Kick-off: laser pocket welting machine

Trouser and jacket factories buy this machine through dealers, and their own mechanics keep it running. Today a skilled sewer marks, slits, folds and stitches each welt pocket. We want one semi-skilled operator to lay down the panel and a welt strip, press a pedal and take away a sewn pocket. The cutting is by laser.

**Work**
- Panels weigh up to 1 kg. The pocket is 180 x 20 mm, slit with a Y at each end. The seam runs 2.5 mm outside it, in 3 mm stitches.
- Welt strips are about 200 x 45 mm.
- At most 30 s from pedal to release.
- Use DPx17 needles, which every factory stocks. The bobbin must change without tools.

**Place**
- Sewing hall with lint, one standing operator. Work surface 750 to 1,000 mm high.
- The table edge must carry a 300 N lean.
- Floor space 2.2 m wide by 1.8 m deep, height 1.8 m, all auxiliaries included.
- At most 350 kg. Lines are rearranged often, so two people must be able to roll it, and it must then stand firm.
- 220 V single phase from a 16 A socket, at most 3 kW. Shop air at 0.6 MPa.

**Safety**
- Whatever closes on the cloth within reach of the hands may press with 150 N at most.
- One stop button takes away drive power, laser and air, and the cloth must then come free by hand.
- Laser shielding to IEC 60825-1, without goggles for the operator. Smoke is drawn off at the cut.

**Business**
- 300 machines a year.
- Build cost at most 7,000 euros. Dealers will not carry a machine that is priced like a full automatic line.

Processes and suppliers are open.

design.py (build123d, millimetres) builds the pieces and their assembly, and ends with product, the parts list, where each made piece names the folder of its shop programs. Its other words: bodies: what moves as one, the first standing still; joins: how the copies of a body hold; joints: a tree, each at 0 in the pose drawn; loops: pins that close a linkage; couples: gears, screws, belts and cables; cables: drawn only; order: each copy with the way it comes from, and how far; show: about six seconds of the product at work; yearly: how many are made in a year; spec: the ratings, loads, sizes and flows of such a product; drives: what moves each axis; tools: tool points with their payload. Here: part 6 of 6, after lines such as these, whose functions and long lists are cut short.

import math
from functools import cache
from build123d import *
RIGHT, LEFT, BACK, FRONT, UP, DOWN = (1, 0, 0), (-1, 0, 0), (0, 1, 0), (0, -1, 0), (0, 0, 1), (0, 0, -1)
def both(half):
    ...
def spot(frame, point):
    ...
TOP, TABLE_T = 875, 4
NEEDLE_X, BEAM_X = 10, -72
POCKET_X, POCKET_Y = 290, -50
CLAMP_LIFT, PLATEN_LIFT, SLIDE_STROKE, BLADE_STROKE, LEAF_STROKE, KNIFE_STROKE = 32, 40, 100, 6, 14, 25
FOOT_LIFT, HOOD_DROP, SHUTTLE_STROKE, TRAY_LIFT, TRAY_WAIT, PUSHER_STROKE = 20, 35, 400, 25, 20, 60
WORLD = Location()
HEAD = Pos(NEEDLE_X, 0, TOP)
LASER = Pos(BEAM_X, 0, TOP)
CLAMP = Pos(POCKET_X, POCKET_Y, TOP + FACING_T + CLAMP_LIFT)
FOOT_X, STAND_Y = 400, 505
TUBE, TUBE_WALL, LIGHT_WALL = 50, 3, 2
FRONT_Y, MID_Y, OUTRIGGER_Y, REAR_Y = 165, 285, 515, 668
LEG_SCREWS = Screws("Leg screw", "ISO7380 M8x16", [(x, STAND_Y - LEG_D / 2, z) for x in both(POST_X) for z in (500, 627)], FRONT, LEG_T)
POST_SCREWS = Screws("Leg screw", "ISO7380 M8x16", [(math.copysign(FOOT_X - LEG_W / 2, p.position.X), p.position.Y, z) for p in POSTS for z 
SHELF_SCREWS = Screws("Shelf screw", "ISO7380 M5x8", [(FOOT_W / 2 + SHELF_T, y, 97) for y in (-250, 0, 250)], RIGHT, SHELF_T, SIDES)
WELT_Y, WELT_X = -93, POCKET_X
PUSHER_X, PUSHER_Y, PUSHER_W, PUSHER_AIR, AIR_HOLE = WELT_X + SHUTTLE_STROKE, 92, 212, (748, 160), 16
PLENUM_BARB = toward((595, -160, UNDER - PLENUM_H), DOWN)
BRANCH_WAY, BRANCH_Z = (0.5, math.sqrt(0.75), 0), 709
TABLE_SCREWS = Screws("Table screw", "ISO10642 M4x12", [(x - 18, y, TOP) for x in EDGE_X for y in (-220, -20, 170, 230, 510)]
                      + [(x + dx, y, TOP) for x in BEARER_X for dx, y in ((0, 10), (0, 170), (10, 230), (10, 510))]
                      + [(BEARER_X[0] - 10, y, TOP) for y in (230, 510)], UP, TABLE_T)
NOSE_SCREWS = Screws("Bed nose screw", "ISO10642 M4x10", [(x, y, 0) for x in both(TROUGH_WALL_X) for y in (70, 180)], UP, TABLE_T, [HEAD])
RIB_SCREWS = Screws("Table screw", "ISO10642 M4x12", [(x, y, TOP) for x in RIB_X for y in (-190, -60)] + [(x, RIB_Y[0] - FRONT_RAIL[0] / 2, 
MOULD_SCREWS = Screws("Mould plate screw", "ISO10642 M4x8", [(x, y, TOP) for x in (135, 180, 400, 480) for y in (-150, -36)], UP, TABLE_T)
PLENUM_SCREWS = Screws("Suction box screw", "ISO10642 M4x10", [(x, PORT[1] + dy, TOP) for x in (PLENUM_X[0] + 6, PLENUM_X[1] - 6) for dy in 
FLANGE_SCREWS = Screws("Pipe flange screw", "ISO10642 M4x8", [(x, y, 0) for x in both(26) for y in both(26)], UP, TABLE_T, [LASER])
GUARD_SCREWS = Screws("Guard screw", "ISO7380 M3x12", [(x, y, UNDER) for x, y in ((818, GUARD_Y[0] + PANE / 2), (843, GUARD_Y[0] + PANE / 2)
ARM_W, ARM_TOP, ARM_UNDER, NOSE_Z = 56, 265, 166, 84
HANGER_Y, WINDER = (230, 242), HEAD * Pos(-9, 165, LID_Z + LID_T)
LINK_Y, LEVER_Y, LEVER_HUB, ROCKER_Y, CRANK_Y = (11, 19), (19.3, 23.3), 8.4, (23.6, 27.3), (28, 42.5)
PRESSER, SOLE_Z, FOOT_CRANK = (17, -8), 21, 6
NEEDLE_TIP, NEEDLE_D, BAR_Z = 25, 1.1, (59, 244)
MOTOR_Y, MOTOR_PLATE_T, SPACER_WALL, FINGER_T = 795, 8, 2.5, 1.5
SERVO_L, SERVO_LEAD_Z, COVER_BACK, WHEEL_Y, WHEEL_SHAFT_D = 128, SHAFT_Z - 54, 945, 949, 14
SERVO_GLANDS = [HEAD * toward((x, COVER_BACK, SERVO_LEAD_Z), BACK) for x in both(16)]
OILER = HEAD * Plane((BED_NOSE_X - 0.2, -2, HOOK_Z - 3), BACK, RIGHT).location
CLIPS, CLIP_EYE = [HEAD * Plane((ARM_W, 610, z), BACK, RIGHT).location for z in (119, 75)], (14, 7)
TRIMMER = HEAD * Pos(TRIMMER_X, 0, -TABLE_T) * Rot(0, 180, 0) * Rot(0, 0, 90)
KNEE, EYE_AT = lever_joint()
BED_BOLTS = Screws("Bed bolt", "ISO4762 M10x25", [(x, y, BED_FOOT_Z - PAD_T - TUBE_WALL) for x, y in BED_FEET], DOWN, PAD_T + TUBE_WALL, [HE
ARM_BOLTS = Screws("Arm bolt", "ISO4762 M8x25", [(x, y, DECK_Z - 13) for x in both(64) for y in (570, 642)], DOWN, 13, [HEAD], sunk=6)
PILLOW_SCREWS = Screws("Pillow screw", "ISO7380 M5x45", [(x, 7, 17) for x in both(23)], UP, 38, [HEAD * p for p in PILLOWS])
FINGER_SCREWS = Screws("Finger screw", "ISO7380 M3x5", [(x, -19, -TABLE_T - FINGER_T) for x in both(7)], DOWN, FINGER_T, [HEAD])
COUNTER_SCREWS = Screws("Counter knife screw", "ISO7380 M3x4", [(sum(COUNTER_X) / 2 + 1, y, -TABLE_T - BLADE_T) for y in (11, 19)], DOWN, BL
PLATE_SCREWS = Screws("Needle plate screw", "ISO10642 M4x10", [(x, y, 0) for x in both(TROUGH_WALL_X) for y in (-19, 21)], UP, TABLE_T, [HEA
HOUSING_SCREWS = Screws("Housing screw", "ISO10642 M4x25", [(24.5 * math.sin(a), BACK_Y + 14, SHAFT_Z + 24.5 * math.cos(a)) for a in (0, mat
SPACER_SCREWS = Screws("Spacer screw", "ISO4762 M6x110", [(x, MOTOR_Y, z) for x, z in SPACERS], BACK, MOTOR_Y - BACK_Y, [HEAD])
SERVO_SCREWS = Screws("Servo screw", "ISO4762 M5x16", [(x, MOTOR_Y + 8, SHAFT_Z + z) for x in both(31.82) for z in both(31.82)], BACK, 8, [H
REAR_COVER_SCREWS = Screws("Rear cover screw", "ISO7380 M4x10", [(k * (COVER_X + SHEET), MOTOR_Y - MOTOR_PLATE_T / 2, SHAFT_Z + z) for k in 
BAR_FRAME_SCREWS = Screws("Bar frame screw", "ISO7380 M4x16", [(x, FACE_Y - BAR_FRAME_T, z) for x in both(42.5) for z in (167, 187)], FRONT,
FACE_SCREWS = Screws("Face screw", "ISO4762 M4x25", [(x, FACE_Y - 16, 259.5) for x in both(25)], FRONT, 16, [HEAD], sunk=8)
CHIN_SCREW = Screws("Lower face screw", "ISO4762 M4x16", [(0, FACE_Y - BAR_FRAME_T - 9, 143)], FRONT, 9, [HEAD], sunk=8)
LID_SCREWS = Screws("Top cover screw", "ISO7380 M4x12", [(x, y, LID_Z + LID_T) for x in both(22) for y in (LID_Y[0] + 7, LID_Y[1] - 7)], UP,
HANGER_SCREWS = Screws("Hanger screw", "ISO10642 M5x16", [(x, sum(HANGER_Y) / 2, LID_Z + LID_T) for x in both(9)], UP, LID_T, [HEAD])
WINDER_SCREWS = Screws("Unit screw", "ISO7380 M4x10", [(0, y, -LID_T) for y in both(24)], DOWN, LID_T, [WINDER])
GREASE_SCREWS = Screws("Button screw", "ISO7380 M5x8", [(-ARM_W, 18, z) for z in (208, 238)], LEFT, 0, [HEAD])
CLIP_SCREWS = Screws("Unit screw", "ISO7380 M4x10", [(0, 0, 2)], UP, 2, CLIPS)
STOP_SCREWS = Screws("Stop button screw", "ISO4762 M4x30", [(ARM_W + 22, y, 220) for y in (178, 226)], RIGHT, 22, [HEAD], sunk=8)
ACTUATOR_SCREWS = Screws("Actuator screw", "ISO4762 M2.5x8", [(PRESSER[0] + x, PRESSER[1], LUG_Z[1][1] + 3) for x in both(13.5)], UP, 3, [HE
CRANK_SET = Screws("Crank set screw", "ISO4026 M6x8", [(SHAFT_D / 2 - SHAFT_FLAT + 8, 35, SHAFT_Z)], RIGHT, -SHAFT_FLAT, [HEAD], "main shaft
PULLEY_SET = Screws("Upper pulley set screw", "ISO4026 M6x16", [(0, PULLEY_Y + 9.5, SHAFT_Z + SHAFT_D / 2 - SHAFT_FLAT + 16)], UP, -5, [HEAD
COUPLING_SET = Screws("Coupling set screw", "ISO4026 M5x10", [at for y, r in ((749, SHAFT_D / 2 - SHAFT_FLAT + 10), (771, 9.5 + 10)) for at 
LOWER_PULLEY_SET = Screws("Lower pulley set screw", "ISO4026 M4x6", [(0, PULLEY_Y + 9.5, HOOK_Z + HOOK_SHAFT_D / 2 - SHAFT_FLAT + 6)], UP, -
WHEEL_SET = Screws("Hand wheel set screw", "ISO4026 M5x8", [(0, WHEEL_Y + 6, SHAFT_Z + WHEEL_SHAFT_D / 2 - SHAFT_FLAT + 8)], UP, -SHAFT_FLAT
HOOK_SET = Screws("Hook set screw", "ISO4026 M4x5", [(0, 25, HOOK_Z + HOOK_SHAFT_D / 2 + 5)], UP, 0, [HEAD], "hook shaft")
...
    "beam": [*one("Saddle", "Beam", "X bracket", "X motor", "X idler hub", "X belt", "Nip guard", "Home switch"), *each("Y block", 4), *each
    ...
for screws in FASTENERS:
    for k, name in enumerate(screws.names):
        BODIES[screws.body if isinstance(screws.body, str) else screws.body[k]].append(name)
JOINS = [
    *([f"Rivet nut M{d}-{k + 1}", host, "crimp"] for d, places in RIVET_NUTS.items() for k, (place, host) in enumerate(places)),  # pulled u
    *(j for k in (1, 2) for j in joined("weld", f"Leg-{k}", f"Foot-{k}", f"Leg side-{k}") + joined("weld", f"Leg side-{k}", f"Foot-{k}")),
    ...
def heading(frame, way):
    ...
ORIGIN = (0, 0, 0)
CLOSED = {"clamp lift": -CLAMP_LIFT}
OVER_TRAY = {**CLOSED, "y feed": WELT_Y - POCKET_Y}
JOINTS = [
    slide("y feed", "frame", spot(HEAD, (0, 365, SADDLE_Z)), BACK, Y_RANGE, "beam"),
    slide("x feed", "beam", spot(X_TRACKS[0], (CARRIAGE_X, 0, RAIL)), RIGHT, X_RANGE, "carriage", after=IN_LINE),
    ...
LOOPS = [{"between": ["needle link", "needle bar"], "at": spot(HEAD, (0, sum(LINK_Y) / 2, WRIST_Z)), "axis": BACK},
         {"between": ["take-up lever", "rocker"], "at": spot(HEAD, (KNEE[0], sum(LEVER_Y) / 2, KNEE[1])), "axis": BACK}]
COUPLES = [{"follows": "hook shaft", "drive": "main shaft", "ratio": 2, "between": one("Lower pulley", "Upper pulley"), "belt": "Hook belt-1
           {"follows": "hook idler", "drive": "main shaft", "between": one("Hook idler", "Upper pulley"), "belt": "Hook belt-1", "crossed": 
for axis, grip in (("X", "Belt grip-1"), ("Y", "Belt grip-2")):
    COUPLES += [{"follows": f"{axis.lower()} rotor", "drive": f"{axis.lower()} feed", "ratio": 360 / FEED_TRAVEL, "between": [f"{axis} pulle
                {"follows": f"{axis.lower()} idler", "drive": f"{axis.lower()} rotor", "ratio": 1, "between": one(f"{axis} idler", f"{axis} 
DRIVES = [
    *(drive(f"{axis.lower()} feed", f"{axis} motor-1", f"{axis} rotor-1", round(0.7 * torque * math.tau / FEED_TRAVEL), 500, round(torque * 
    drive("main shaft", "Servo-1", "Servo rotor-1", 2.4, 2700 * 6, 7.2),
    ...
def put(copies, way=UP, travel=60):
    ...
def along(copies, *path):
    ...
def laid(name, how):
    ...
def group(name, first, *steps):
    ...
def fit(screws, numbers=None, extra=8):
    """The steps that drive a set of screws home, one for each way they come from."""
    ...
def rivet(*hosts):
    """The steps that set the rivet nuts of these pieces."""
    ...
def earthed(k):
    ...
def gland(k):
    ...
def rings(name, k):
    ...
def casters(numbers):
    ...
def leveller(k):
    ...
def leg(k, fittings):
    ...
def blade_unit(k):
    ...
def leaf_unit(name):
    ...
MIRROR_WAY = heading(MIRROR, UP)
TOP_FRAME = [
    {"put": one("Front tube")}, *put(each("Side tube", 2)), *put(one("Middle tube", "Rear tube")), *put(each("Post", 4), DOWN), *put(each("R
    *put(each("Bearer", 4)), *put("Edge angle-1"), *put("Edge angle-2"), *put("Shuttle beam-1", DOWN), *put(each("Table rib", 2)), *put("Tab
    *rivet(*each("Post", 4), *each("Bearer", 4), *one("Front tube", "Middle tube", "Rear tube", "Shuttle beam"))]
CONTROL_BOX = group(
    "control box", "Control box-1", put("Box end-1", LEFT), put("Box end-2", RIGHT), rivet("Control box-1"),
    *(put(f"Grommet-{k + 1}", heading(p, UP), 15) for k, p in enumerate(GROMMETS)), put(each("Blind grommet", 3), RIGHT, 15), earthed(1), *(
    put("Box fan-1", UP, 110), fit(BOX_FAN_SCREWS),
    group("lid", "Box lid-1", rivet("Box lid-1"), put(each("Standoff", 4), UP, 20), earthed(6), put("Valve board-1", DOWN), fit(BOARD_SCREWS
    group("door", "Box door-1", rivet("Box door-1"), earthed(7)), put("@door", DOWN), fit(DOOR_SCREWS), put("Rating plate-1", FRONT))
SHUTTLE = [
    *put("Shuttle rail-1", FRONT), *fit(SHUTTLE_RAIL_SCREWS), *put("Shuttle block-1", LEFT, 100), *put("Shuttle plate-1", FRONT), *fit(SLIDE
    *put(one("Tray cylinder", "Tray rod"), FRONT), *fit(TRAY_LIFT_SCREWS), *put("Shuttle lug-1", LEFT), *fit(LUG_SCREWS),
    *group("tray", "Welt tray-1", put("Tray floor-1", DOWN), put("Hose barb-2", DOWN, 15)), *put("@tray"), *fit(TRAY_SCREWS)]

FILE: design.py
ARM = group(
    "arm", "Arm-1", put(rings("Main bearing", 1), FRONT, 90),
    group("top cover", "Top cover-1", put("Shaft hanger-1", DOWN), fit(HANGER_SCREWS), put("Middle bearing-1", FRONT, 20), put("Bobbin winder-1"), fit(WINDER_SCREWS)), put("@top cover", UP, 100), fit(LID_SCREWS),
    group("crankshaft", "Upper shaft-1", put("Crank-1", FRONT, 30), fit(CRANK_SET)), put("@crankshaft", FRONT, 800),
    group("rocker", "Rocker-1", put("Eye bush-2", FRONT, 15), put("Eye bush-3", BACK, 15)), put("@rocker", FRONT, 80),
    group("take-up", "Take-up lever-1", put(["Crank pin bearing-2", "Knee bush-1"], FRONT, 15)), along("@take-up", (0, -1.5, 0), (100, 0, 0)),
    put("Take-up eyelet-1", FRONT, 10), put("Lever pin-1", FRONT), put("Rocker pivot-1", FRONT, 90), fit(PIVOT_SET),
    group("link", "Needle link-1", put(one("Crank pin bearing", "Eye bush"), FRONT, 15)), put("@link", FRONT), put("Crank pin-1", FRONT, 70), put("Wrist-1", FRONT),
    put(each("Bar frame dowel", 2), FRONT, 20),
    group("bar frame", "Bar frame-1", put("Needle bar bush-1", DOWN, 20), put("Needle bar bush-2", UP, 20), put("Presser bush-1", DOWN, 20), put(one("Foot actuator", "Foot actuator rod")), fit(ACTUATOR_SCREWS)),
    put("@bar frame", FRONT), fit(BAR_FRAME_SCREWS), put("Needle bar-1", DOWN, 170), fit(WRIST_SET), put("Presser bar-1", DOWN, 90), put("Needle-1", DOWN, 20), fit(NEEDLE_SET), put("Inner foot-1", DOWN, 20), fit(FOOT_SET),
    group("rear bearing", "Bearing housing-1", put(rings("Main bearing", 2), BACK, 20)), put("@rear bearing", BACK, 70), fit(HOUSING_SCREWS),
    put("Upper pulley-1", BACK), fit(PULLEY_SET), put("Coupling-1", BACK, 30), fit(COUPLING_SET, (1, 2)),
    put("Face cover-1", FRONT, 30), fit(FACE_SCREWS), fit(CHIN_SCREW), put(each("Cable clip", 2), RIGHT, 20), fit(CLIP_SCREWS),
    put([*each("Tensioner", 2), *each("Thread guide", (3, 4))], RIGHT, 25), put("Take-up guard-1", RIGHT, 25), put("Stop button-1", RIGHT), fit(STOP_SCREWS))
SEWING_HEAD = group(
    "head", "Bed-1",
    *(group(f"pillow {k}", f"Pillow block-{k}", put(rings("Hook bearing", k), heading(HOOK_BEARINGS[k - 1], DOWN), 15)) + put(f"@pillow {k}") for k in (1, 2, 3)), fit(PILLOW_SCREWS),
    put("Shaft collar-1", FRONT, 20), put("Shaft collar-2", BACK, 20), put("Hook shaft-1", BACK, 700), fit(COLLAR_SET), put("Trough cover-1"), fit(TROUGH_SCREWS),
    put(one("Hook", "Hook basket", "Bobbin case"), FRONT, 80), fit(HOOK_SET), put("Lower pulley-1", BACK, 30), fit(LOWER_PULLEY_SET), put("Hook oiler-1", RIGHT, 20),
    put(each("Y rail", 2)), fit(Y_RAIL_SCREWS), put(each("Y block", (2, 4)), FRONT, 200), put(each("Y block", (1, 3)), FRONT, 130), put(each("Bumper", (3, 4, 5, 6)), UP, 20), fit(Y_STOP_SCREWS), put("Home switch-2"), fit(SENSOR_SCREWS, (2,)),
    group("y drive", "Y bracket-1", put(one("Y motor", "Y rotor"), LEFT, 40), fit(Y_MOTOR_SCREWS), put("Y pulley-1", RIGHT, 30), fit(Y_PULLEY_SET)), put("@y drive", BACK, 130), fit(Y_BRACKET_SCREWS),
    put(one("Y idler hub", "Y idler"), LEFT, 40), fit(IDLER_SCREWS, (2,)), laid("Y belt-1", "wound"), put("Belt jaw-2", LEFT), put("Belt grip-2"), put("Saddle-1"), fit(SADDLE_SCREWS), fit(Y_GRIP_SCREWS),
    put(each("Beam dowel", 2), UP, 20), put("Beam-1"), fit(BEAM_SCREWS), put("X rail-1"), put("X rail-2", FRONT), fit(X_RAIL_SCREWS), put(each("X block", (1, 3)), RIGHT, 190), put(each("X block", (2, 4)), RIGHT, 90),
    put("Bumper-1", UP, 20), put("Bumper-2", FRONT, 20), fit(X_STOP_SCREWS), put("Home switch-1"), fit(SENSOR_SCREWS, (1,)),
    group("x drive", "X bracket-1", put(one("X motor", "X rotor"), BACK, 40), fit(X_MOTOR_SCREWS), put("X pulley-1", FRONT, 30), fit(X_PULLEY_SET)), put("@x drive", RIGHT, 90), fit(X_BRACKET_SCREWS),
    put(one("X idler hub", "X idler"), BACK, 40), fit(IDLER_SCREWS, (1,)), laid("X belt-1", "wound"), put("Nip guard-1", LEFT, 90), fit(NIP_GUARD_SCREWS),
    put("Belt jaw-1", BACK), put("Belt grip-1"), put("Carriage front-1", FRONT), put("Carriage top-1"),
    fit(X_BLOCK_SCREWS), fit(CARRIAGE_SCREWS), fit(X_GRIP_SCREWS), put("Air distributor-1"), fit(DISTRIBUTOR_SCREWS),
    put(each("Arm dowel", 2), UP, 20), ARM, put("@arm", UP, 150), fit(ARM_BOLTS), put(one("Hook idler hub", "Hook idler"), BACK), fit(HOOK_IDLER_SCREW), laid("Hook belt-1", "wound"),
    put(each("Motor spacer", 4), BACK), put("Motor plate-1", BACK), fit(SPACER_SCREWS), put(one("Servo", "Servo rotor"), BACK), fit(SERVO_SCREWS), fit(COUPLING_SET, (3, 4)),
    group("rear cover", "Rear cover-1", put("Rear cover side-1", RIGHT), put("Rear cover side-2", LEFT), put(each("Rear cover baffle", 2), FRONT, 15), gland(12), gland(13)),
    put("@rear cover", BACK, 290), fit(REAR_COVER_SCREWS), put("Hand wheel-1", BACK, 30), fit(WHEEL_SET))
FOLDING_CLAMP = group(
    "folding clamp", "Yoke-1", *(put([f"Lift cylinder-{k}", f"Lift rod-{k}"], FRONT) for k in (1, 2)), fit(LIFT_SCREWS), put(one("Platen cylinder", "Platen rod"), FRONT), fit(PLATEN_LIFT_SCREWS),
    put(one("Platen slide", "Platen slide rod"), DOWN), fit(SLIDER_SCREWS),
    group("platen", "Platen arm-1", *(blade_unit(k) for k in (1, 2, 3, 4)), fit(FLAT_SCREWS, range(1, 9))), put("@platen", DOWN), fit(ARM_SCREWS),
    group("window", "Clamp frame-1", put("Window plate-1", DOWN), fit(WINDOW_SCREWS), put("Clamp facing-1", DOWN)), put("@window", DOWN), fit(FRAME_SCREWS))
LASER_UNIT = group(
    "laser", "Laser base-1", put(["Guide bush-2", *each("Laser grommet", 4)], UP, 15), earthed(8), put("Mirror block-1"), fit(MIRROR_BLOCK_SCREWS),
    group("mirror", "Mirror plate-1", put("Mirror-1", MIRROR_WAY, 15), put("Mirror ring-1", MIRROR_WAY, 15), fit(MIRROR_SET), put(each("Mirror adjuster", 3), MIRROR_WAY, 20)), put("@mirror", MIRROR_WAY, 30),
    put(each("Mirror spring", 2), MIRROR_WAY, 20), fit(PULL_SCREWS), put("Lens tube-1", DOWN), fit(FOCUS_SET), put(one("Hood cylinder", "Hood rod"), DOWN), fit(HOOD_CYLINDER_SCREWS),
    group("cross bar", "Cross bar-1", put("Guide bush-1", UP, 15)), put("@cross bar", DOWN, 145), fit(CROSS_SCREWS), put("Guide rod-1", DOWN, 130), put("Hood-1", DOWN), fit(HOOD_SCREWS),
    group("lens", "Lens cell-1", put("Lens-1", DOWN, 15), put("Nozzle-1", DOWN, 15), fit(NOZZLE_SET), put("Air fitting-1", UP, 15)), put("@lens", DOWN),
    put(each("Tube clamp", 2)), fit(SADDLE_BOLTS), put("Laser tube-1", BACK, 900), put("Laser supply-1", DOWN), fit(HV_SCREWS), earthed(4))
MARKER_BAR = group(
    "marker bar", "Bar post-1", put("Bar cleat-1", RIGHT), put("Marker bar-1", FRONT), fit(CLEAT_SCREWS), rivet("Marker bar-1"), put(each("Toggle", 2), BACK), put(each("Toggle nut", 2), FRONT, 25), put(each("Marker", 2), FRONT), fit(MARKER_SCREWS),
    put("Panel bracket-1"), fit(PANEL_FOOT_SCREWS), put(one("Touch panel", "Touch glass"), FRONT), fit(PANEL_SCREWS))
ORDER = [
    *TOP_FRAME,
    *leg(1, put(one("Valve manifold", "Regulator", "Dump valve", "Sensor box"), RIGHT) + fit(MANIFOLD_SCREWS) + fit(REGULATOR_SCREWS) + fit(LEG_UNIT_SCREWS)), *leg(2, put("Regulator-2", RIGHT) + fit(DRYER_SCREWS)), *fit(LEG_SCREWS), *fit(POST_SCREWS),
    *group("shelf", "Shelf-1", rivet("Shelf-1"), earthed(5), put("Fume fan-1"), fit(FAN_SCREWS)), *put("@shelf", DOWN, 420), *fit(SHELF_SCREWS),
    *casters((1, 2, 3, 4)), *(step for k in (1, 2, 3, 4) for step in leveller(k)),
    *put(one("Switch box", "Off button", "On button"), DOWN), *put("Breaker-1", DOWN), *fit(SWITCH_SCREWS), *SHUTTLE,
    *put(one("Left rear plate", "Right rear plate")), *put("Table wing-1"), *put(each("Bed pad", 4)), *SEWING_HEAD, *put("@head", UP, 150), *fit(BED_BOLTS, extra=TUBE + 8),
    *CONTROL_BOX, *along("@control box", (0, 0, -10), (0, 440, 0)), *along(each("Control box screw", (1, 3)), (0, 0, -150), (0, -600, 0)), *along(each("Control box screw", (2, 4)), (0, 0, -150), (0, 700, 0)),
    *group("table", "Table plate-1", put("Hatch ledge-1", DOWN), group("mould", "Mould plate-1", *(leaf_unit(name) for name in LEAVES)), put("@mould", DOWN), fit(MOULD_SCREWS)),
    *along("@table", (0, 0, 17), (0, -470, 0)), *fit(TABLE_SCREWS), *fit(RIB_SCREWS), *fit(NOSE_SCREWS), *put("Table grommet-1", UP, 15), *put(one("Shuttle cylinder", "Shuttle rod"), DOWN), *fit(LONG_SCREWS), *fit(ROD_SCREW),
    *group("trimmer", one("Trimmer cylinder", "Trimmer rod"), put("Knife-1", LEFT, 20), fit(BLADE_SCREWS, (9, 10))),

    *group("needle plate", "Needle plate-1", put(one("Counter knife", "Hook finger"), DOWN), fit(COUNTER_SCREWS), fit(FINGER_SCREWS), put("@trimmer", DOWN), fit(FLAT_SCREWS, (9, 10))),
    *along("@needle plate", (0, 0, 16), (0, -120, 0)), *fit(PLATE_SCREWS), *along("Bobbin hatch-1", (0, 0, 8), (0, -160, 0)),
    *group("motor cover", "Motor cover back-1", put("Motor cover-1")), *put("@motor cover", UP, 300), *fit(MOTOR_COVER_SCREWS),
    *FOLDING_CLAMP, *put("@folding clamp", FRONT, 120), *fit(YOKE_SCREWS),
    *group("drop pipe", "Drop pipe-1", put("Pipe flange-1"), put("Pipe branch-1", BRANCH_WAY)), *put("@drop pipe", DOWN), *fit(FLANGE_SCREWS), *put("Scrap cup-1", DOWN), *fit(CUP_SET),
    *group("suction box", "Suction box-1", put(["Suction port-1", "Hose barb-1"], DOWN, 20)), *put("@suction box", DOWN), *fit(PLENUM_SCREWS),
    *group("pusher", one("Pusher cylinder", "Pusher rod"), put("Pusher blade-1", DOWN), fit(TONGUE_SCREWS), put("Pusher wiper-1", DOWN)), *put("@pusher"), *fit(PUSHER_SCREWS),
    *group("guard", "Guard top-1", put(one("Guard front", "Guard back"), DOWN), put(each("Guard side", 2), DOWN, 110)), *put("@guard"), *fit(GUARD_SCREWS),
    *put(each("Laser bracket", 2), LEFT), *fit(BRACKET_SCREWS), *LASER_UNIT, *put("@laser", UP, 260), *fit(LASER_BASE_SCREWS), *fit(GREASE_SCREWS, extra=2),
    *group("tube cover", "Tube cover-1", put("Rear panel-1", BACK), rivet("Tube cover-1"), earthed(10)), *put("@tube cover", UP, 140), *fit(TUBE_COVER_SCREWS),
    *group("front cover", "Front cover-1", put("Front panel-1", FRONT), put("Current meter-1", FRONT, 30), put("Power knob-1", FRONT, 30), put("Knob nut-1", BACK, 30), rivet("Front cover-1"), earthed(9)),
    *MARKER_BAR, *put("@marker bar", RIGHT, 120), *fit(BAR_SCREWS), *put("@front cover", FRONT, 170), *fit(NOSE_COVER_SCREWS),
    *earthed(2), *earthed(3), *group("lamp", one("Lamp base", "Lamp neck", "Lamp head"), put("Lamp magnet-1", DOWN, 10)), *put("@lamp", FRONT),
    *put("Pole-1"), *fit(POLE_SCREW), *put("Thread arm-1", UP, 470), *put("Pole sleeve-1", UP, 440), *put("Thread arm-2"), *fit(THREAD_ARM_SET), *put(each("Thread guide", 2), DOWN, 20), *put(each("Spool pin", 2), UP, 25),
    *put(each("Spool nut", 2), UP, 105), *put(each("Spool disc", 2), UP, 105), *put(each("Spool nut", (3, 4)), UP, 105), *put(one("Black cone", "White cone"), UP, 105), *put("Coiled hose-1"),
    *put([*one("Chiller", "Chiller lid", "Chiller display", "Chiller switch"), *each("Chiller handle", 2)], FRONT, 520),
    *group("scrap box", "Scrap box-1", put("Scrap floor-1", DOWN), put("Scrap port side-1", LEFT), put(each("Spigot", 2), LEFT), rivet("Scrap box-1"),
           group("scrap lid", "Scrap roof-1", put("Scrap gable-1", BACK), put("Scrap gable-2", FRONT), put(each("Lid seal", 2), DOWN)), put("@scrap lid"), fit(LID_FIX)), *put("@scrap box", FRONT, 250),
    *group("blower", "Trolley-1", casters((5, 6, 7, 8)), put(each("Caster nut", 4), UP, 20), put("Blower-1"), fit(BLOWER_SCREWS)), *put("@blower", LEFT),
    *(step for name in one("Table hose", "Blower hose", "Fume hose") for step in laid(name, "threaded")),
    *(step for name in each("Hose clip", 4) + each("Small hose clip", 2) for step in laid(name, "opened")), *put(one("Pedal", "Plug")),
]

# ================================================================ one pocket
TO_LASER, TO_NEEDLE, TO_LINE = BEAM_X - POCKET_X, NEEDLE_X - POCKET_X, -POCKET_Y
CORNER, SEAM = (POCKET[0] / 2, POCKET[1] / 2), (POCKET[0] / 2 + SEAM_OFF, POCKET[1] / 2 + SEAM_OFF)
FORK = CORNER[0] - CORNER[1]
STACK, HOP = 2, 4


def cut(x, y, seconds=0.1):
    return {"move": {"x feed": TO_LASER + x, "y feed": TO_LINE + y}, "seconds": seconds, "steady": True}


def stitch(k, x, y, seconds):
    """The foot comes down ahead of the needle and rises after it, and the feed moves on while the needle is out."""
    return [{"move": {"main shaft": 360 * k + 70, "inner foot": STACK - SOLE_Z}, "seconds": 0.03, "steady": True},
            *({"move": {"main shaft": 360 * k + angle}, "seconds": 0.05, "steady": True} for angle in (180, 290)),
            {"move": {"main shaft": 360 * k + 320, "inner foot": STACK + HOP - SOLE_Z}, "seconds": 0.02, "steady": True},
            {"move": {"main shaft": 360 * k + 360, "x feed": TO_NEEDLE + x * SEAM[0], "y feed": TO_LINE + y * SEAM[1]}, "seconds": seconds, "steady": True}]


SHOW = [
    {"move": {**CLOSED, "pusher": PUSHER_STROKE}, "seconds": 0.5},
    {"move": {"platen slide": SLIDE_STROKE, "y feed": TO_LINE}, "seconds": 0.7},
    {"move": {"x feed": TO_LASER + CORNER[0], "y feed": TO_LINE + CORNER[1], "shuttle": SHUTTLE_STROKE}, "seconds": 1.1},
    {"move": {"hood": -HOOD_DROP, "tray": TRAY_LIFT}, "seconds": 0.6},
    # the slit with a Y at each end, while the pusher opens for a welt strip and sweeps it onto the tray
    cut(FORK, 0), cut(CORNER[0], -CORNER[1]), cut(FORK, 0),
    {"move": {"x feed": TO_LASER - FORK, "pusher": 0}, "seconds": 0.6, "steady": True},
    cut(-CORNER[0], CORNER[1]), cut(-FORK, 0), cut(-CORNER[0], -CORNER[1]),
    {"move": {"hood": 0, "pusher": PUSHER_STROKE}, "seconds": 0.6},
    {"move": {"x feed": TO_NEEDLE, "y feed": TO_LINE, "tray": 0}, "seconds": 0.6},
    {"move": {"x feed": 0, "shuttle": 0}, "seconds": 1.1},
    {"move": {"y feed": OVER_TRAY["y feed"], "platen slide": 0, **dict.fromkeys(LEAVES, LEAF_STROKE)}, "seconds": 0.7},
    {"move": {"platen lift": -PLATEN_LIFT}, "seconds": 0.45},
    {"move": {**dict.fromkeys(BLADES, BLADE_STROKE), "tray": TRAY_WAIT}, "seconds": 0.35},
    {"move": dict.fromkeys(BLADES, 0), "seconds": 0.2},
    {"move": {"platen lift": 0}, "seconds": 0.45},
    {"move": {"tray": TRAY_LIFT - 1.5}, "seconds": 0.1},
    {"move": dict.fromkeys(LEAVES, 0), "seconds": 0.3},
    {"move": {"tray": TRAY_LIFT}, "seconds": 0.1},
    {"move": {"platen slide": SLIDE_STROKE, "y feed": TO_LINE - SEAM[1]}, "seconds": 0.7},
    {"move": {"x feed": TO_NEEDLE + SEAM[0], "tray": 0}, "seconds": 0.6},
    *(step for k, place in enumerate(((-1, -1, 0.4), (-1, 1, 0.1), (1, 1, 0.4), (1, -1, 0.1))) for step in stitch(k, *place)),
    # the last stitch: the knife enters the loop, and shears on its way back as the take-up lever reaches its top
    {"move": {"main shaft": 1510, "inner foot": STACK - SOLE_Z}, "seconds": 0.03, "steady": True},
    {"move": {"main shaft": 1730}, "seconds": 0.1, "steady": True},
    {"move": {"main shaft": 1780, "knife": KNIFE_STROKE}, "seconds": 0.2},
    {"move": {"main shaft": 1865, "knife": 0}, "seconds": 0.2},
    {"move": {"main shaft": 1800, "inner foot": 0}, "seconds": 0.15},
    {"move": {"x feed": 0}, "seconds": 0.6},
    {"move": {"y feed": 0, "platen slide": 0}, "seconds": 0.7},
    {"move": {"clamp lift": 0, "pusher": 0}, "seconds": 0.5},
]


# ================================================================ cables and tubes
def cable(d, finish, *corners, sweep=0):
    """A run through corners (x, y, z) or (x, y, z, body), rounded with 3.2 diameters at least and up to sweep; a free bow passes (x, y, z, body, way)."""
    points, bodies = [Vector(c[:3]) for c in corners], [c[3] if len(c) > 3 else "frame" for c in corners]
    legs = [b - a for a, b in zip(points, points[1:])]
    ways = [leg.normalized() for leg in legs]
    through = []
    for k, corner in enumerate(corners):
        if len(corner) > 4 or k in (0, len(legs)):
            through.append((bodies[k], points[k], corner[4] if len(corner) > 4 else ways[min(k, len(legs) - 1)]))
            continue
        lead = math.tan(math.radians(ways[k - 1].get_angle(ways[k]) / 2))
        lead = max(3.2 * d * lead, min(sweep * lead * (points[k].Z != ENTRY_Z), 0.45 * legs[k - 1].length, 0.45 * legs[k].length))
        through += [(bodies[k], points[k] - ways[k - 1] * lead, ways[k - 1]), (bodies[k], points[k] + ways[k] * lead, ways[k])]
    return {"d": d, "finish": finish, "through": [[body, [round(v, 2) for v in at], [round(v, 4) for v in way]] for body, at, way in through]}


def on(body, *points, frame=WORLD):
    return [(*spot(frame, p), body) for p in points]


def terminal(name, x, y=0):
    """A place on the terminal strip of a unit in the control box."""
    if name == "Valve board":
        return spot(BOARD, (x, y, BOARD_T))
    return spot(UNIT_AT[name], (-x, y, UNITS[name][1][2]))


def under(point, z=ENTRY_Z):
    return (*point[:2], z)


def leaving(name, k, x=None, y=0):
    """From a unit down, across and out through the k-th entry of the rear wall."""
    start = terminal(name, ENTRY_X[k] - UNITS[name][0][0] if x is None else x, y)
    return [start, under(start), *([] if x is None else [(ENTRY_X[k], BOX_Y[1] - 36, ENTRY_Z)]), (ENTRY_X[k], DROP_Y, ENTRY_Z)]


def jumper(d, start, end, z):
    return cable(d, LEAD, start, under(start, z), under(end, z), end)


def from_valve(job, z=675):
    k = VALVE_JOBS.index(job)
    y = spot(MANIFOLD, (0, VALVE_PITCH * (k - (VALVES - 1) / 2), 0))[1]
    return [(VALVE_X, y, z), (VALVE_X + 26, y, z)]


def into(k, lead=25):
    return [spot(EARTHS[k], Vector(TAG_END) + (lead, 0, 0)), spot(EARTHS[k], TAG_END)]


def earth(k, across, up, y, *corners):
    """From the filter's earth stud out through the rear wall, off the grommet's middle by across and up, to the k-th tag."""
    start, z = terminal("Mains filter", EARTH_HOLE[0] - UNITS["Mains filter"][0][0] + across, 24 + up), EARTH_HOLE[2] + up
    return cable(3, EARTH, start, under(start, z), (start[0], y, z), *corners, *into(k))


def through_clip(k, x=0):
    """From behind, through the k-th clip on the arm's pillar."""
    at = spot(CLIPS[k], (0, CLIP_EYE[0], CLIP_EYE[1] + x))
    return [(at[0] + 40, 790, at[2]), (at[0], 680, at[2]), (at[0], 590, at[2], "frame", FRONT)]


LEAD, EARTH, AIR, WATER = "black rubber", "#8fb52a plastic", "#1f55c8 plastic", "#d9dcd8 plastic"
DROP_Y, OVER_ARM, VALVE_X = 735, TOP + ARM_TOP + 12, spot(MANIFOLD, (60, 0, 0))[0]
DUCT_X, TUBE_AT = BEAM_X + LEAD_X, TOP + TUBE_Z
NIPPLES = [spot(DISTRIBUTOR, (x, -18, 17)) for x in (-12, 0, 12)]
VALVE_JOBS = ["shuttle", "tray", "tray top", "pusher", "air assist", "clamp", "platen lift", "platen slide", "blades", "leaves", "knife", "hood"]
# Supply: 220 V 16 A single phase from the plug through filter, breaker and on/off switch to the fuse block. Every touchable cover has a lead to the filter's earth stud, the laser's covers by way of its base.
# Fuse block, 16 A way, through the contactor (18 A): servo drive 4 A, motor supply 3 A, laser supply 3 A, blower 4.5 A. Its 2 A ways: logic supply 0.6 A, chiller 0.5 A, fume fan 0.6 A.
# 48 V 12.5 A from the motor supply: X drive (6 A) and Y drive (8 A), each with one hybrid cable for windings and encoder. No axis has a brake.
# 24 V 4.2 A from the logic supply, unswitched: motion controller 0.8 A, touch panel 0.35 A, box fan 0.1 A, safety relay, markers, winder and lamp 0.5 A.
# The same 24 V through the safety relay's contacts: contactor coil 0.2 A, dump valve 0.1 A, valve board 1.3 A, foot drive 0.8 A. Its signal contact goes to the motion controller.
# The stop button opens both channels of the safety relay: servo, feed, foot, laser, blower and all valve coils go dead, and the dump valve exhausts every cylinder, so that the clamp lifts by hand.
# Servo: power and encoder cables from the servo drive. Foot actuator: one hybrid cable from the foot drive. Both home switches, the pedal and the chiller's flow switch: inputs of the motion controller.
# Valves: twelve 24 V coils on the valve board, through one multicore. The reed switches' leads plug into the sensor box, and its multicore goes to the motion controller's inputs.
# Laser: 28 mA from its supply to the anode, back through the meter; the knob and the fire signal go to that supply. The hood's lower reed switch is wired to its guard input, and the flow switch is passed to its water input.
# Air: line, first regulator (0.5 MPa), dump valve, manifold. The second regulator, locked, feeds the manifold's first seven valves with 0.12 MPa: whatever moves near a hand, and the air assist. The pilots of all twelve valves must take 0.5 MPa.
CABLES = [
    cable(9, LEAD, *leaving("Mains filter", 15), (470, 800, 330), (640, 800, 60), (740, PLUG.position.Y, 15), spot(PLUG, (0, 0, 15)), sweep=200),
    *(cable(8, LEAD, start, under(start), (x, 400, ENTRY_Z), (x, 262, ENTRY_Z), (x, 228, 690), (x, FRONT_Y + 30, 690)) for start, x in zip((terminal("Mains filter", -12, -20), terminal("Fuse block", 25, -20)), SWITCH_HOLES_X)),
    cable(6, LEAD, (262, FRONT_Y + 30, 690), (262, 225, 690), (304, 225, 690), (304, FRONT_Y + 30, 690)),
    jumper(6, terminal("Fuse block", -15, -20), terminal("Contactor", 12, -20), 613),
    jumper(4, terminal("Fuse block", -32, -10), terminal("Logic supply", 38, -24), 621),
    *(cable(3, EARTH, start, under(start, 650), *corners) for start, corners in (
        (terminal("Mains filter", -18, 12), [(272, 615, 650), *into(0)]), (terminal("Mains filter", -18, 4), [(262, 626, 650), (262, 626, 690), *into(5)]), (terminal("Mains filter", -18, -4), [(290, 470, 620), (260, 560, 606), *into(6)]))),
    earth(1, 2, 2, 715, (EARTH_HOLE[0], 715, 690)), earth(2, -2, 2, 760, (150, 760, 850)), earth(3, -2, -2, 770, (-150, 770, 740), (-150, 770, 1120)), earth(4, 2, -2, 790),
    *(cable(3, EARTH, *into(7, 24 + n)[::-1], *into(k)) for k, n in ((8, 12), (9, 4))),
    jumper(6, terminal("Contactor", -4, -22), terminal("Servo drive", 70, 22), 613),
    jumper(5, terminal("Contactor", -12, -10), terminal("Motor supply", 90, -10), 621),
    jumper(5, terminal("Motor supply", 75, -24), terminal("Y drive", -38, 22), 643),
    jumper(5, terminal("Motor supply", 60, -24), terminal("X drive", -40, 22), 649),
    jumper(4, terminal("Logic supply", 25, -24), terminal("Motion controller", -80, 22), 643),
    cable(2, LEAD, terminal("Logic supply", 12, -24), under(terminal("Logic supply", 12, -24), 640), (310, 425, 640), spot(BOX_FAN, (37, 20, BOX_FAN_SIZE[1]))),
    jumper(4, terminal("Logic supply", 38, 24), terminal("Safety relay", -6, 24), 639),
    jumper(4, terminal("Safety relay", -6, -22), terminal("Contactor", 0, 20), 641),
    *(jumper(3, terminal("Safety relay", 6, y), end, z) for y, end, z in (
        (-26, terminal("Foot drive", 18, -12), 645), (-18, terminal("Valve board", BOARD_PLUG_X, -BOARD_SOCKET_Y), 641), (-10, terminal("Motion controller", -40, 22), 637))),
    *(jumper(4, terminal("Motion controller", -80, y), terminal(name, 20, y), z) for name, y, z in (("Foot drive", 3, 657), ("X drive", -6, 651), ("Y drive", -15, 645), ("Servo drive", -24, 639))),
    jumper(6, terminal("Motion controller", 12, 22), terminal("Valve board", 0, -BOARD_SOCKET_Y), 656),
    cable(8, LEAD, terminal("Valve board", 0, BOARD_SOCKET_Y), under(terminal("Valve board", 0, BOARD_SOCKET_Y)), (-200, END_HOLES_Y[0], ENTRY_Z), (VALVE_X, END_HOLES_Y[0], ENTRY_Z)),
    *(cable(d, LEAD, start, under(start), (-200, END_HOLES_Y[1] + y, ENTRY_Z), (-292, END_HOLES_Y[1] + y, ENTRY_Z), spot(unit, (82, 0, 12)), spot(unit, (depth, 0, 12))) for d, start, y, unit, depth in (
        (4, terminal("Safety relay", -6, 0), -3.7, DUMP_VALVE, DUMP_DEPTH), (7, terminal("Motion controller", -20, 22), 2.2, SENSOR_BOX, SENSOR_DEPTH))),
    cable(6, LEAD, spot(SENSOR_BOX, (12, 0, 22)), spot(MANIFOLD, (12, 85, -30))),
    # sewing head
    *(cable(8, LEAD, *leaving("Servo drive", k), spot(p, (0, 0, 60))[:2] + (860,), spot(p, (0, 0, 60)), spot(p, (0, 0, MOTOR_Y + 100 - COVER_BACK))) for k, p in zip((2, 3), SERVO_GLANDS)),
    cable(3, LEAD, *leaving("Foot drive", 6, -20, 2), (-75, DROP_Y, 775), (-75, DROP_Y, 960), (-55, 520, 1045), (-55, 110, 1045), (-55, 40, 1100), (-56, -12, 1100), (NEEDLE_X + PRESSER[0] - 10, -12, 1100)),
    cable(4, LEAD, *leaving("Safety relay", 11), (ENTRY_X[11], DROP_Y, 1000), (82, 690, 1060), (82, 234, 1060)),
    # XY feed: the leads to the beam stand in a bow from their clip, with slack for the whole travel
    cable(8, LEAD, terminal("Y drive", 0, 22), under(terminal("Y drive", 0, 22)), (-190, END_HOLES_Y[2], ENTRY_Z), (-300, END_HOLES_Y[2], ENTRY_Z), (-300, 620, 853), spot(Y_DRIVE * MOTOR_FACE, (-10, 0, 115))),
    cable(3, LEAD, *leaving("Motion controller", 5, -60, 10), (-55, DROP_Y, 790), (-55, Y_SENSOR_LEAD[1], 790), (-55, Y_SENSOR_LEAD[1], 874), spot(Y_SENSOR, (0, -5, 14))),
    cable(8, LEAD, *leaving("X drive", 9), (130, 790, 760), *through_clip(1, -1.7), (200, 435, 955, "beam", RIGHT), (*spot(X_DRIVE * MOTOR_FACE, (-25, 0, X_MOTOR_L - 11)), "beam", RIGHT), sweep=60),
    cable(3, LEAD, *leaving("Motion controller", 14), (145, 790, 760), *through_clip(1, 4.2), (200, 442, 962, "beam", RIGHT), *on("beam", (420, 442, 966), (420, 282, 975), (420, 282, 950), spot(X_SENSOR, (0, -25, 17)), spot(X_SENSOR, (0, -5, 17))), sweep=60),
    # panel, markers, winder, lamp and pedal
    cable(6, LEAD, *leaving("Motion controller", 12), (140, DROP_Y, 900), (140, DROP_Y, OVER_ARM), (45, 620, OVER_ARM), (45, 170, OVER_ARM), (145, 110, 1320), (145, 42, 1320), sweep=40),
    cable(5, LEAD, *leaving("Logic supply", 8), (125, DROP_Y, 800), (125, DROP_Y, OVER_ARM), (25, 620, OVER_ARM), (25, 75, OVER_ARM), (17, 75, BAR_MID), (17, 29, BAR_MID), sweep=30),
    cable(2, LEAD, (23.5, 24, BAR_MID), (57.5, 24, BAR_MID)),
    cable(3, LEAD, (13, 29, BAR_MID - 4), (13, 55, BAR_MID - 4), spot(WINDER, (0, -70, 17)), spot(WINDER, (0, -35, 17))),
    *(cable(3, LEAD, (x, -19, BAR_MID + 12), (x, -19, 1312), (x, 62, 1312), (x, 62, BAR_MID + z), (64, 62, BAR_MID + z), (64, 29, BAR_MID + z), sweep=25) for x, z in ((192, 3), (280, -3))),
    cable(3, LEAD, *leaving("Logic supply", 17, -40, 22), (-352, 760, 800), (-352, 560, 830), (-352, 545, 985), (-256, 300, 1020), (-206, 0, 1145), (-170, -55, 1292), (-130, -55, 1292), spot(LAMP, (-17, 0, 15)), sweep=120),
    cable(5, "#b9b6ac plastic", *leaving("Motion controller", 13), (500, 760, 300), (560, 640, 2.5), (530, 330, 2.5), (620, 120, 2.5), spot(PEDAL, (0, 150, 20)), spot(PEDAL, (0, 90, 20)), sweep=150),
    # laser, chiller, fan and blower
    cable(7, LEAD, *leaving("Contactor", 1, -12, 8), (-110, 900, 760), (-110, 900, 1090), (-110, HV_SUPPLY_Y[0], 1090)),
    cable(4, LEAD, *leaving("Motion controller", 4, -50, 10), (-80, 910, 760), (-80, 910, 1090), (-80, HV_SUPPLY_Y[0], 1090)),
    cable(3, LEAD, (BEAM_X + HOOD_CYLINDER_X - 6, 12, 1098), (BEAM_X + HOOD_CYLINDER_X - 6, HV_SUPPLY_Y[0], 1098)),
    cable(5, "#c0281e plastic", (DUCT_X, HV_SUPPLY_Y[1], 1100), (DUCT_X, ANODE_Y, 1100), (DUCT_X, ANODE_Y, TUBE_AT), (BEAM_X - TUBE_D / 2, ANODE_Y, TUBE_AT)),
    cable(3, LEAD, (BEAM_X - TUBE_D / 2, 150, TUBE_AT), (DUCT_X, 150, TUBE_AT), (DUCT_X, -30, TOP + METER_Z), (-110, -30, TOP + METER_Z), (-110, HOUSE_Y[0] + 22, TOP + METER_Z)),
    *(cable(3, LEAD, (x, y, TOP + z), (x, -40, TOP + z), (DUCT_X + k, -20, 1175), (DUCT_X + k, FEED_Y, 1175), (DUCT_X + k, FEED_Y, 1124), (-125 + k, 120, 1124), (-125 + k, HV_SUPPLY_Y[0], 1124))
      for x, y, z, k in ((-122, HOUSE_Y[0] + 22, METER_Z - 10, -3), (BEAM_X + HOUSE_MID, HOUSE_Y[0] + 20, KNOB_Z, 3))),
    cable(10, WATER, spot(CHILLER, (55, CHILLER_SIZE[1] + 18, 90)), (260, 860, 202), (DUCT_X, 860, 560), (DUCT_X, 860, 1025), (DUCT_X, INLET_Y, 1025), (DUCT_X, INLET_Y, TUBE_AT), (BEAM_X - 15, INLET_Y, TUBE_AT)),
    cable(10, WATER, spot(CHILLER, (-55, CHILLER_SIZE[1] + 18, 90)), (150, 830, 202), (DUCT_X, 830, 500), (DUCT_X, 830, 1095), (DUCT_X, OUTLET_Y, 1095), (DUCT_X, OUTLET_Y, TUBE_AT), (BEAM_X - TUBE_D / 2, OUTLET_Y, TUBE_AT)),
    cable(8, LEAD, *leaving("Fuse block", 10, -15, 10), (300, 780, 500), (300, 780, 380), spot(CHILLER, (95, CHILLER_SIZE[1], 268))),
    cable(3, LEAD, *leaving("Motion controller", 16, 70, 22), (330, 750, 560), (330, 750, 400), spot(CHILLER, (125, CHILLER_SIZE[1], 288))),
    cable(6, LEAD, *leaving("Fuse block", 7, -32, 10), (-250, 745, 560), (-250, 745, 200), spot(FAN, (-102, 160, 88))),
    cable(7, LEAD, *leaving("Contactor", 0, -12, 22), (-240, 900, 480), (-260, 960, 3.5), (-380, 1150, 3.5), (-560, 1130, 3.5), (-560, 1110, 372), (-560, 830, 372), spot(BLOWER, (45, 170, BLOWER_Z + 90)), sweep=100),
    # air and suction
    cable(8, AIR, spot(REGULATORS[0], (53, 0, 0)), (-280, STAND_Y, 500), spot(DUMP_VALVE, (94, 0, -65)), spot(DUMP_VALVE, (24, 0, -65)), spot(DUMP_VALVE, (24, 0, -22))),
    cable(8, AIR, spot(DUMP_VALVE, (12, 0, 22)), spot(MANIFOLD, (12, -85, -30))),
    cable(6, AIR, spot(MANIFOLD, (10, MANIFOLD_L / 2, 12)), (-364, 780, 662), (-288, 780, 530), (468, 780, 600), spot(REGULATORS[1], INLET), sweep=60),
    cable(6, AIR, spot(REGULATORS[1], (53, 0, 0)), (505, 400, 600), (505, 795, 585), (-288, 795, 515), (-364, 765, 638), spot(MANIFOLD, (10, MANIFOLD_L / 2, -12)), sweep=30),
    cable(4, AIR, *from_valve("air assist", 650), (-288, 745, 650), (-86, 770, 780), (-86, 770, 1080), (-86, 150, 1080), spot(LASER * AIR_PORT, (0, 50, 85)), spot(LASER * AIR_PORT, (0, 0, 85)), spot(LASER * AIR_PORT, (0, 0, 14)), sweep=30),
    cable(4, AIR, *from_valve("hood"), (-288, 755, 680), (-96, 755, 800), (-96, 755, 1110), (BEAM_X + HOOD_CYLINDER_X, 12, 1110)),
    # clamp, platen lift, platen slide and blades share a sleeve with a spring wire core; from its clip it stands in a bow of 680 under the arm, and the feed's farthest corner takes 640
    cable(12, AIR, spot(MANIFOLD, (40, 30, -42)), spot(MANIFOLD, (40, 30, -105)), (-334, 720, 545), (113, 790, 560), *through_clip(0), (*spot(CLIPS[0], (-55, *CLIP_EYE)), "frame", FRONT),
          (15, 497, 1002, "frame", LEFT), (-110, 400, 992, "beam", FRONT), (140, 325, 987, "carriage", (0.6, -0.8, 0)), (*spot(DISTRIBUTOR, (-28, 0, 16)), "carriage", RIGHT)),
    cable(4, AIR, *on("carriage", NIPPLES[0], (223, 235, 988), (225, 200, 1020), spot(LIFTS[0], (0, -11, 100)), spot(LIFTS[0], (0, -11, 82)))),
    cable(4, AIR, *on("carriage", NIPPLES[1], (235, 240, 988), (290, 205, 1015), (290, 150, 1015))),
    cable(6, AIR, *on("carriage", NIPPLES[2], (247, 240, 988), (330, 230, 1005), (415, 185, 1020), spot(LIFTS[1], (55, -11, 106)), spot(LIFTS[1], (0, -11, 106)), spot(LIFTS[1], (0, -11, 82))), sweep=22),
    cable(4, AIR, *on("carriage", spot(DISTRIBUTOR, (28, -5, 20)), (345, 283, 991), (345, 235, 991)), *on("platen lift", (0, SLIDE_L + 40, 12), (0, SLIDE_L, 12), frame=PLATEN_SLIDER)),
    cable(4, AIR, *on("carriage", spot(DISTRIBUTOR, (28, 5, 12)), (400, 293, 983), (400, 200, 983)), *on("platen", (-110, 85, -20), (-105, 58, 5.5), (-100, 34, 5.5), (-17, 34, 5.5), frame=FOLDER)),
    *(cable(4, AIR, *on("platen", (j * 17, k * 34, 5.5), (j * 114, k * 34, 5.5), (j * 114, k * 17, 5.5), frame=FOLDER)) for j, k in ((1, 1), (1, -1), (-1, -1))),
    cable(6, AIR, *from_valve("shuttle"), (-288, 230, 650), (-357, 90, 690), (-357, LONG_Y, 790), (-357, LONG_Y, LONG_Z - 17), sweep=60),
    cable(6, AIR, *from_valve("shuttle", 650), (-288, 240, 630), (-330, 80, 690), (-330, LONG_Y, 795), (95, LONG_Y, 795), (95, LONG_Y, LONG_Z - 17), sweep=50),
    *(cable(4, AIR, *from_valve(job, 625), (-288, 280, 590 + z), (200, 120, 660 + z), (480, 60, 720 + z), (480, -40, 720 + z), *on("shuttle", spot(TRAY_LIFTER, (x, -11, 120 - z)), spot(TRAY_LIFTER, (x, -11, 72))), sweep=40)
      for job, x, z in (("tray", -6, 0), ("tray top", 6, -6))),
    cable(10, AIR, (*spot(PLENUM_BARB, (0, 0, 22)), "frame", DOWN), (*spot(TRAY_BARB, (0, 0, 22)), "tray", UP)),
    cable(4, AIR, *from_valve("pusher", 640), (-288, 270, 600), (220, 110, 690), (640, 110, 700), (*PUSHER_AIR, 780), (*PUSHER_AIR, 887), (PUSHER_X + 20, 160, 887)),
    cable(4, AIR, *from_valve("leaves", 685), (-288, 250, 660), (100, 80, 720), (100, WELT_Y, 780), spot(MOULD, (190, 0, 5.5)), spot(MOULD, (160.5, 0, 5.5))),
    *(cable(4, AIR, *on("frame", (j * 77, k * 66, 5.5), (j * 143, k * 66, 5.5), (j * 143, k * 17, 5.5), frame=MOULD)) for j in (1, -1) for k in (1, -1)),
    *(cable(4, AIR, *on("frame", (-43, y, 5.5), (43, y, 5.5), frame=MOULD)) for y in both(66)),
    # the knife's valve also releases both tensioners; a wick takes oil to the hook's race
    cable(4, AIR, *from_valve("knife", 662), (-288, 260, 640), (134, 90, 700), spot(TRIMMER, (0, 44, 90)), spot(TRIMMER, (0, 44, FLAT_H))),
    cable(4, AIR, *from_valve("knife", 650), (-288, 765, 620), (160, 745, 780), (160, 745, 1100), (70, 690, 1134), (70, 95, 1134), (70, 95, 1110)),
    cable(4, AIR, (70, 95, 1090), (70, 95, 1058), (69, 32, 1058), (66, 32, 1033)),
    cable(2, "#d9c98a plastic", spot(OILER, (0, 0, 10)), spot(OILER, (0, 0, -28))),
    # needle thread: from the cone over the guides and both tensioners, through the take-up lever and down to the needle
    cable(0.5, "#ecebe4 plastic", spot(SPOOLS[1], (0, 21, 90)), *(spot(p, (x, 0, EYE_H)) for p in THREAD_GUIDES[1:3] for x in both(-6)),
          *on("frame", (68, 101, 231.6), (68, 90, 231.6), (64, 38.6, 170), (64, 38.6, 141.4), (64, 25.4, 141.4), (64, 25.4, 165), frame=HEAD),
          *on("take-up lever", *((EYE_AT[0], y, EYE_AT[1]) for y in (LEVER_Y[1] + 4, LEVER_Y[0] - 4)), frame=HEAD), *(spot(THREAD_GUIDES[3], (x, 0, EYE_H)) for x in both(-6)),
          *on("needle bar", (5, 0, BAR_Z[0] - 2), (0.9, 0, NEEDLE_TIP + 22), (0.8, 0, NEEDLE_TIP + 4), frame=HEAD)),
]

product = {
    "name": "Laser pocket welting machine",
    "yearly": 300,
    "pieces": PIECES,
    "bodies": BODIES,
    "joins": JOINS,
    "joints": JOINTS,
    "loops": LOOPS,
    "couples": COUPLES,
    "drives": DRIVES,
    "tools": [{"on": "Window plate-1", "at": spot(CLAMP, ORIGIN), "payload_kg": 1}],
    "cables": CABLES,
    "order": ORDER,
    "show": SHOW,
    "spec": {"grams": 270000, "volts": 220, "watts": 3000},  # the mass is an estimate, with blower and chiller
}
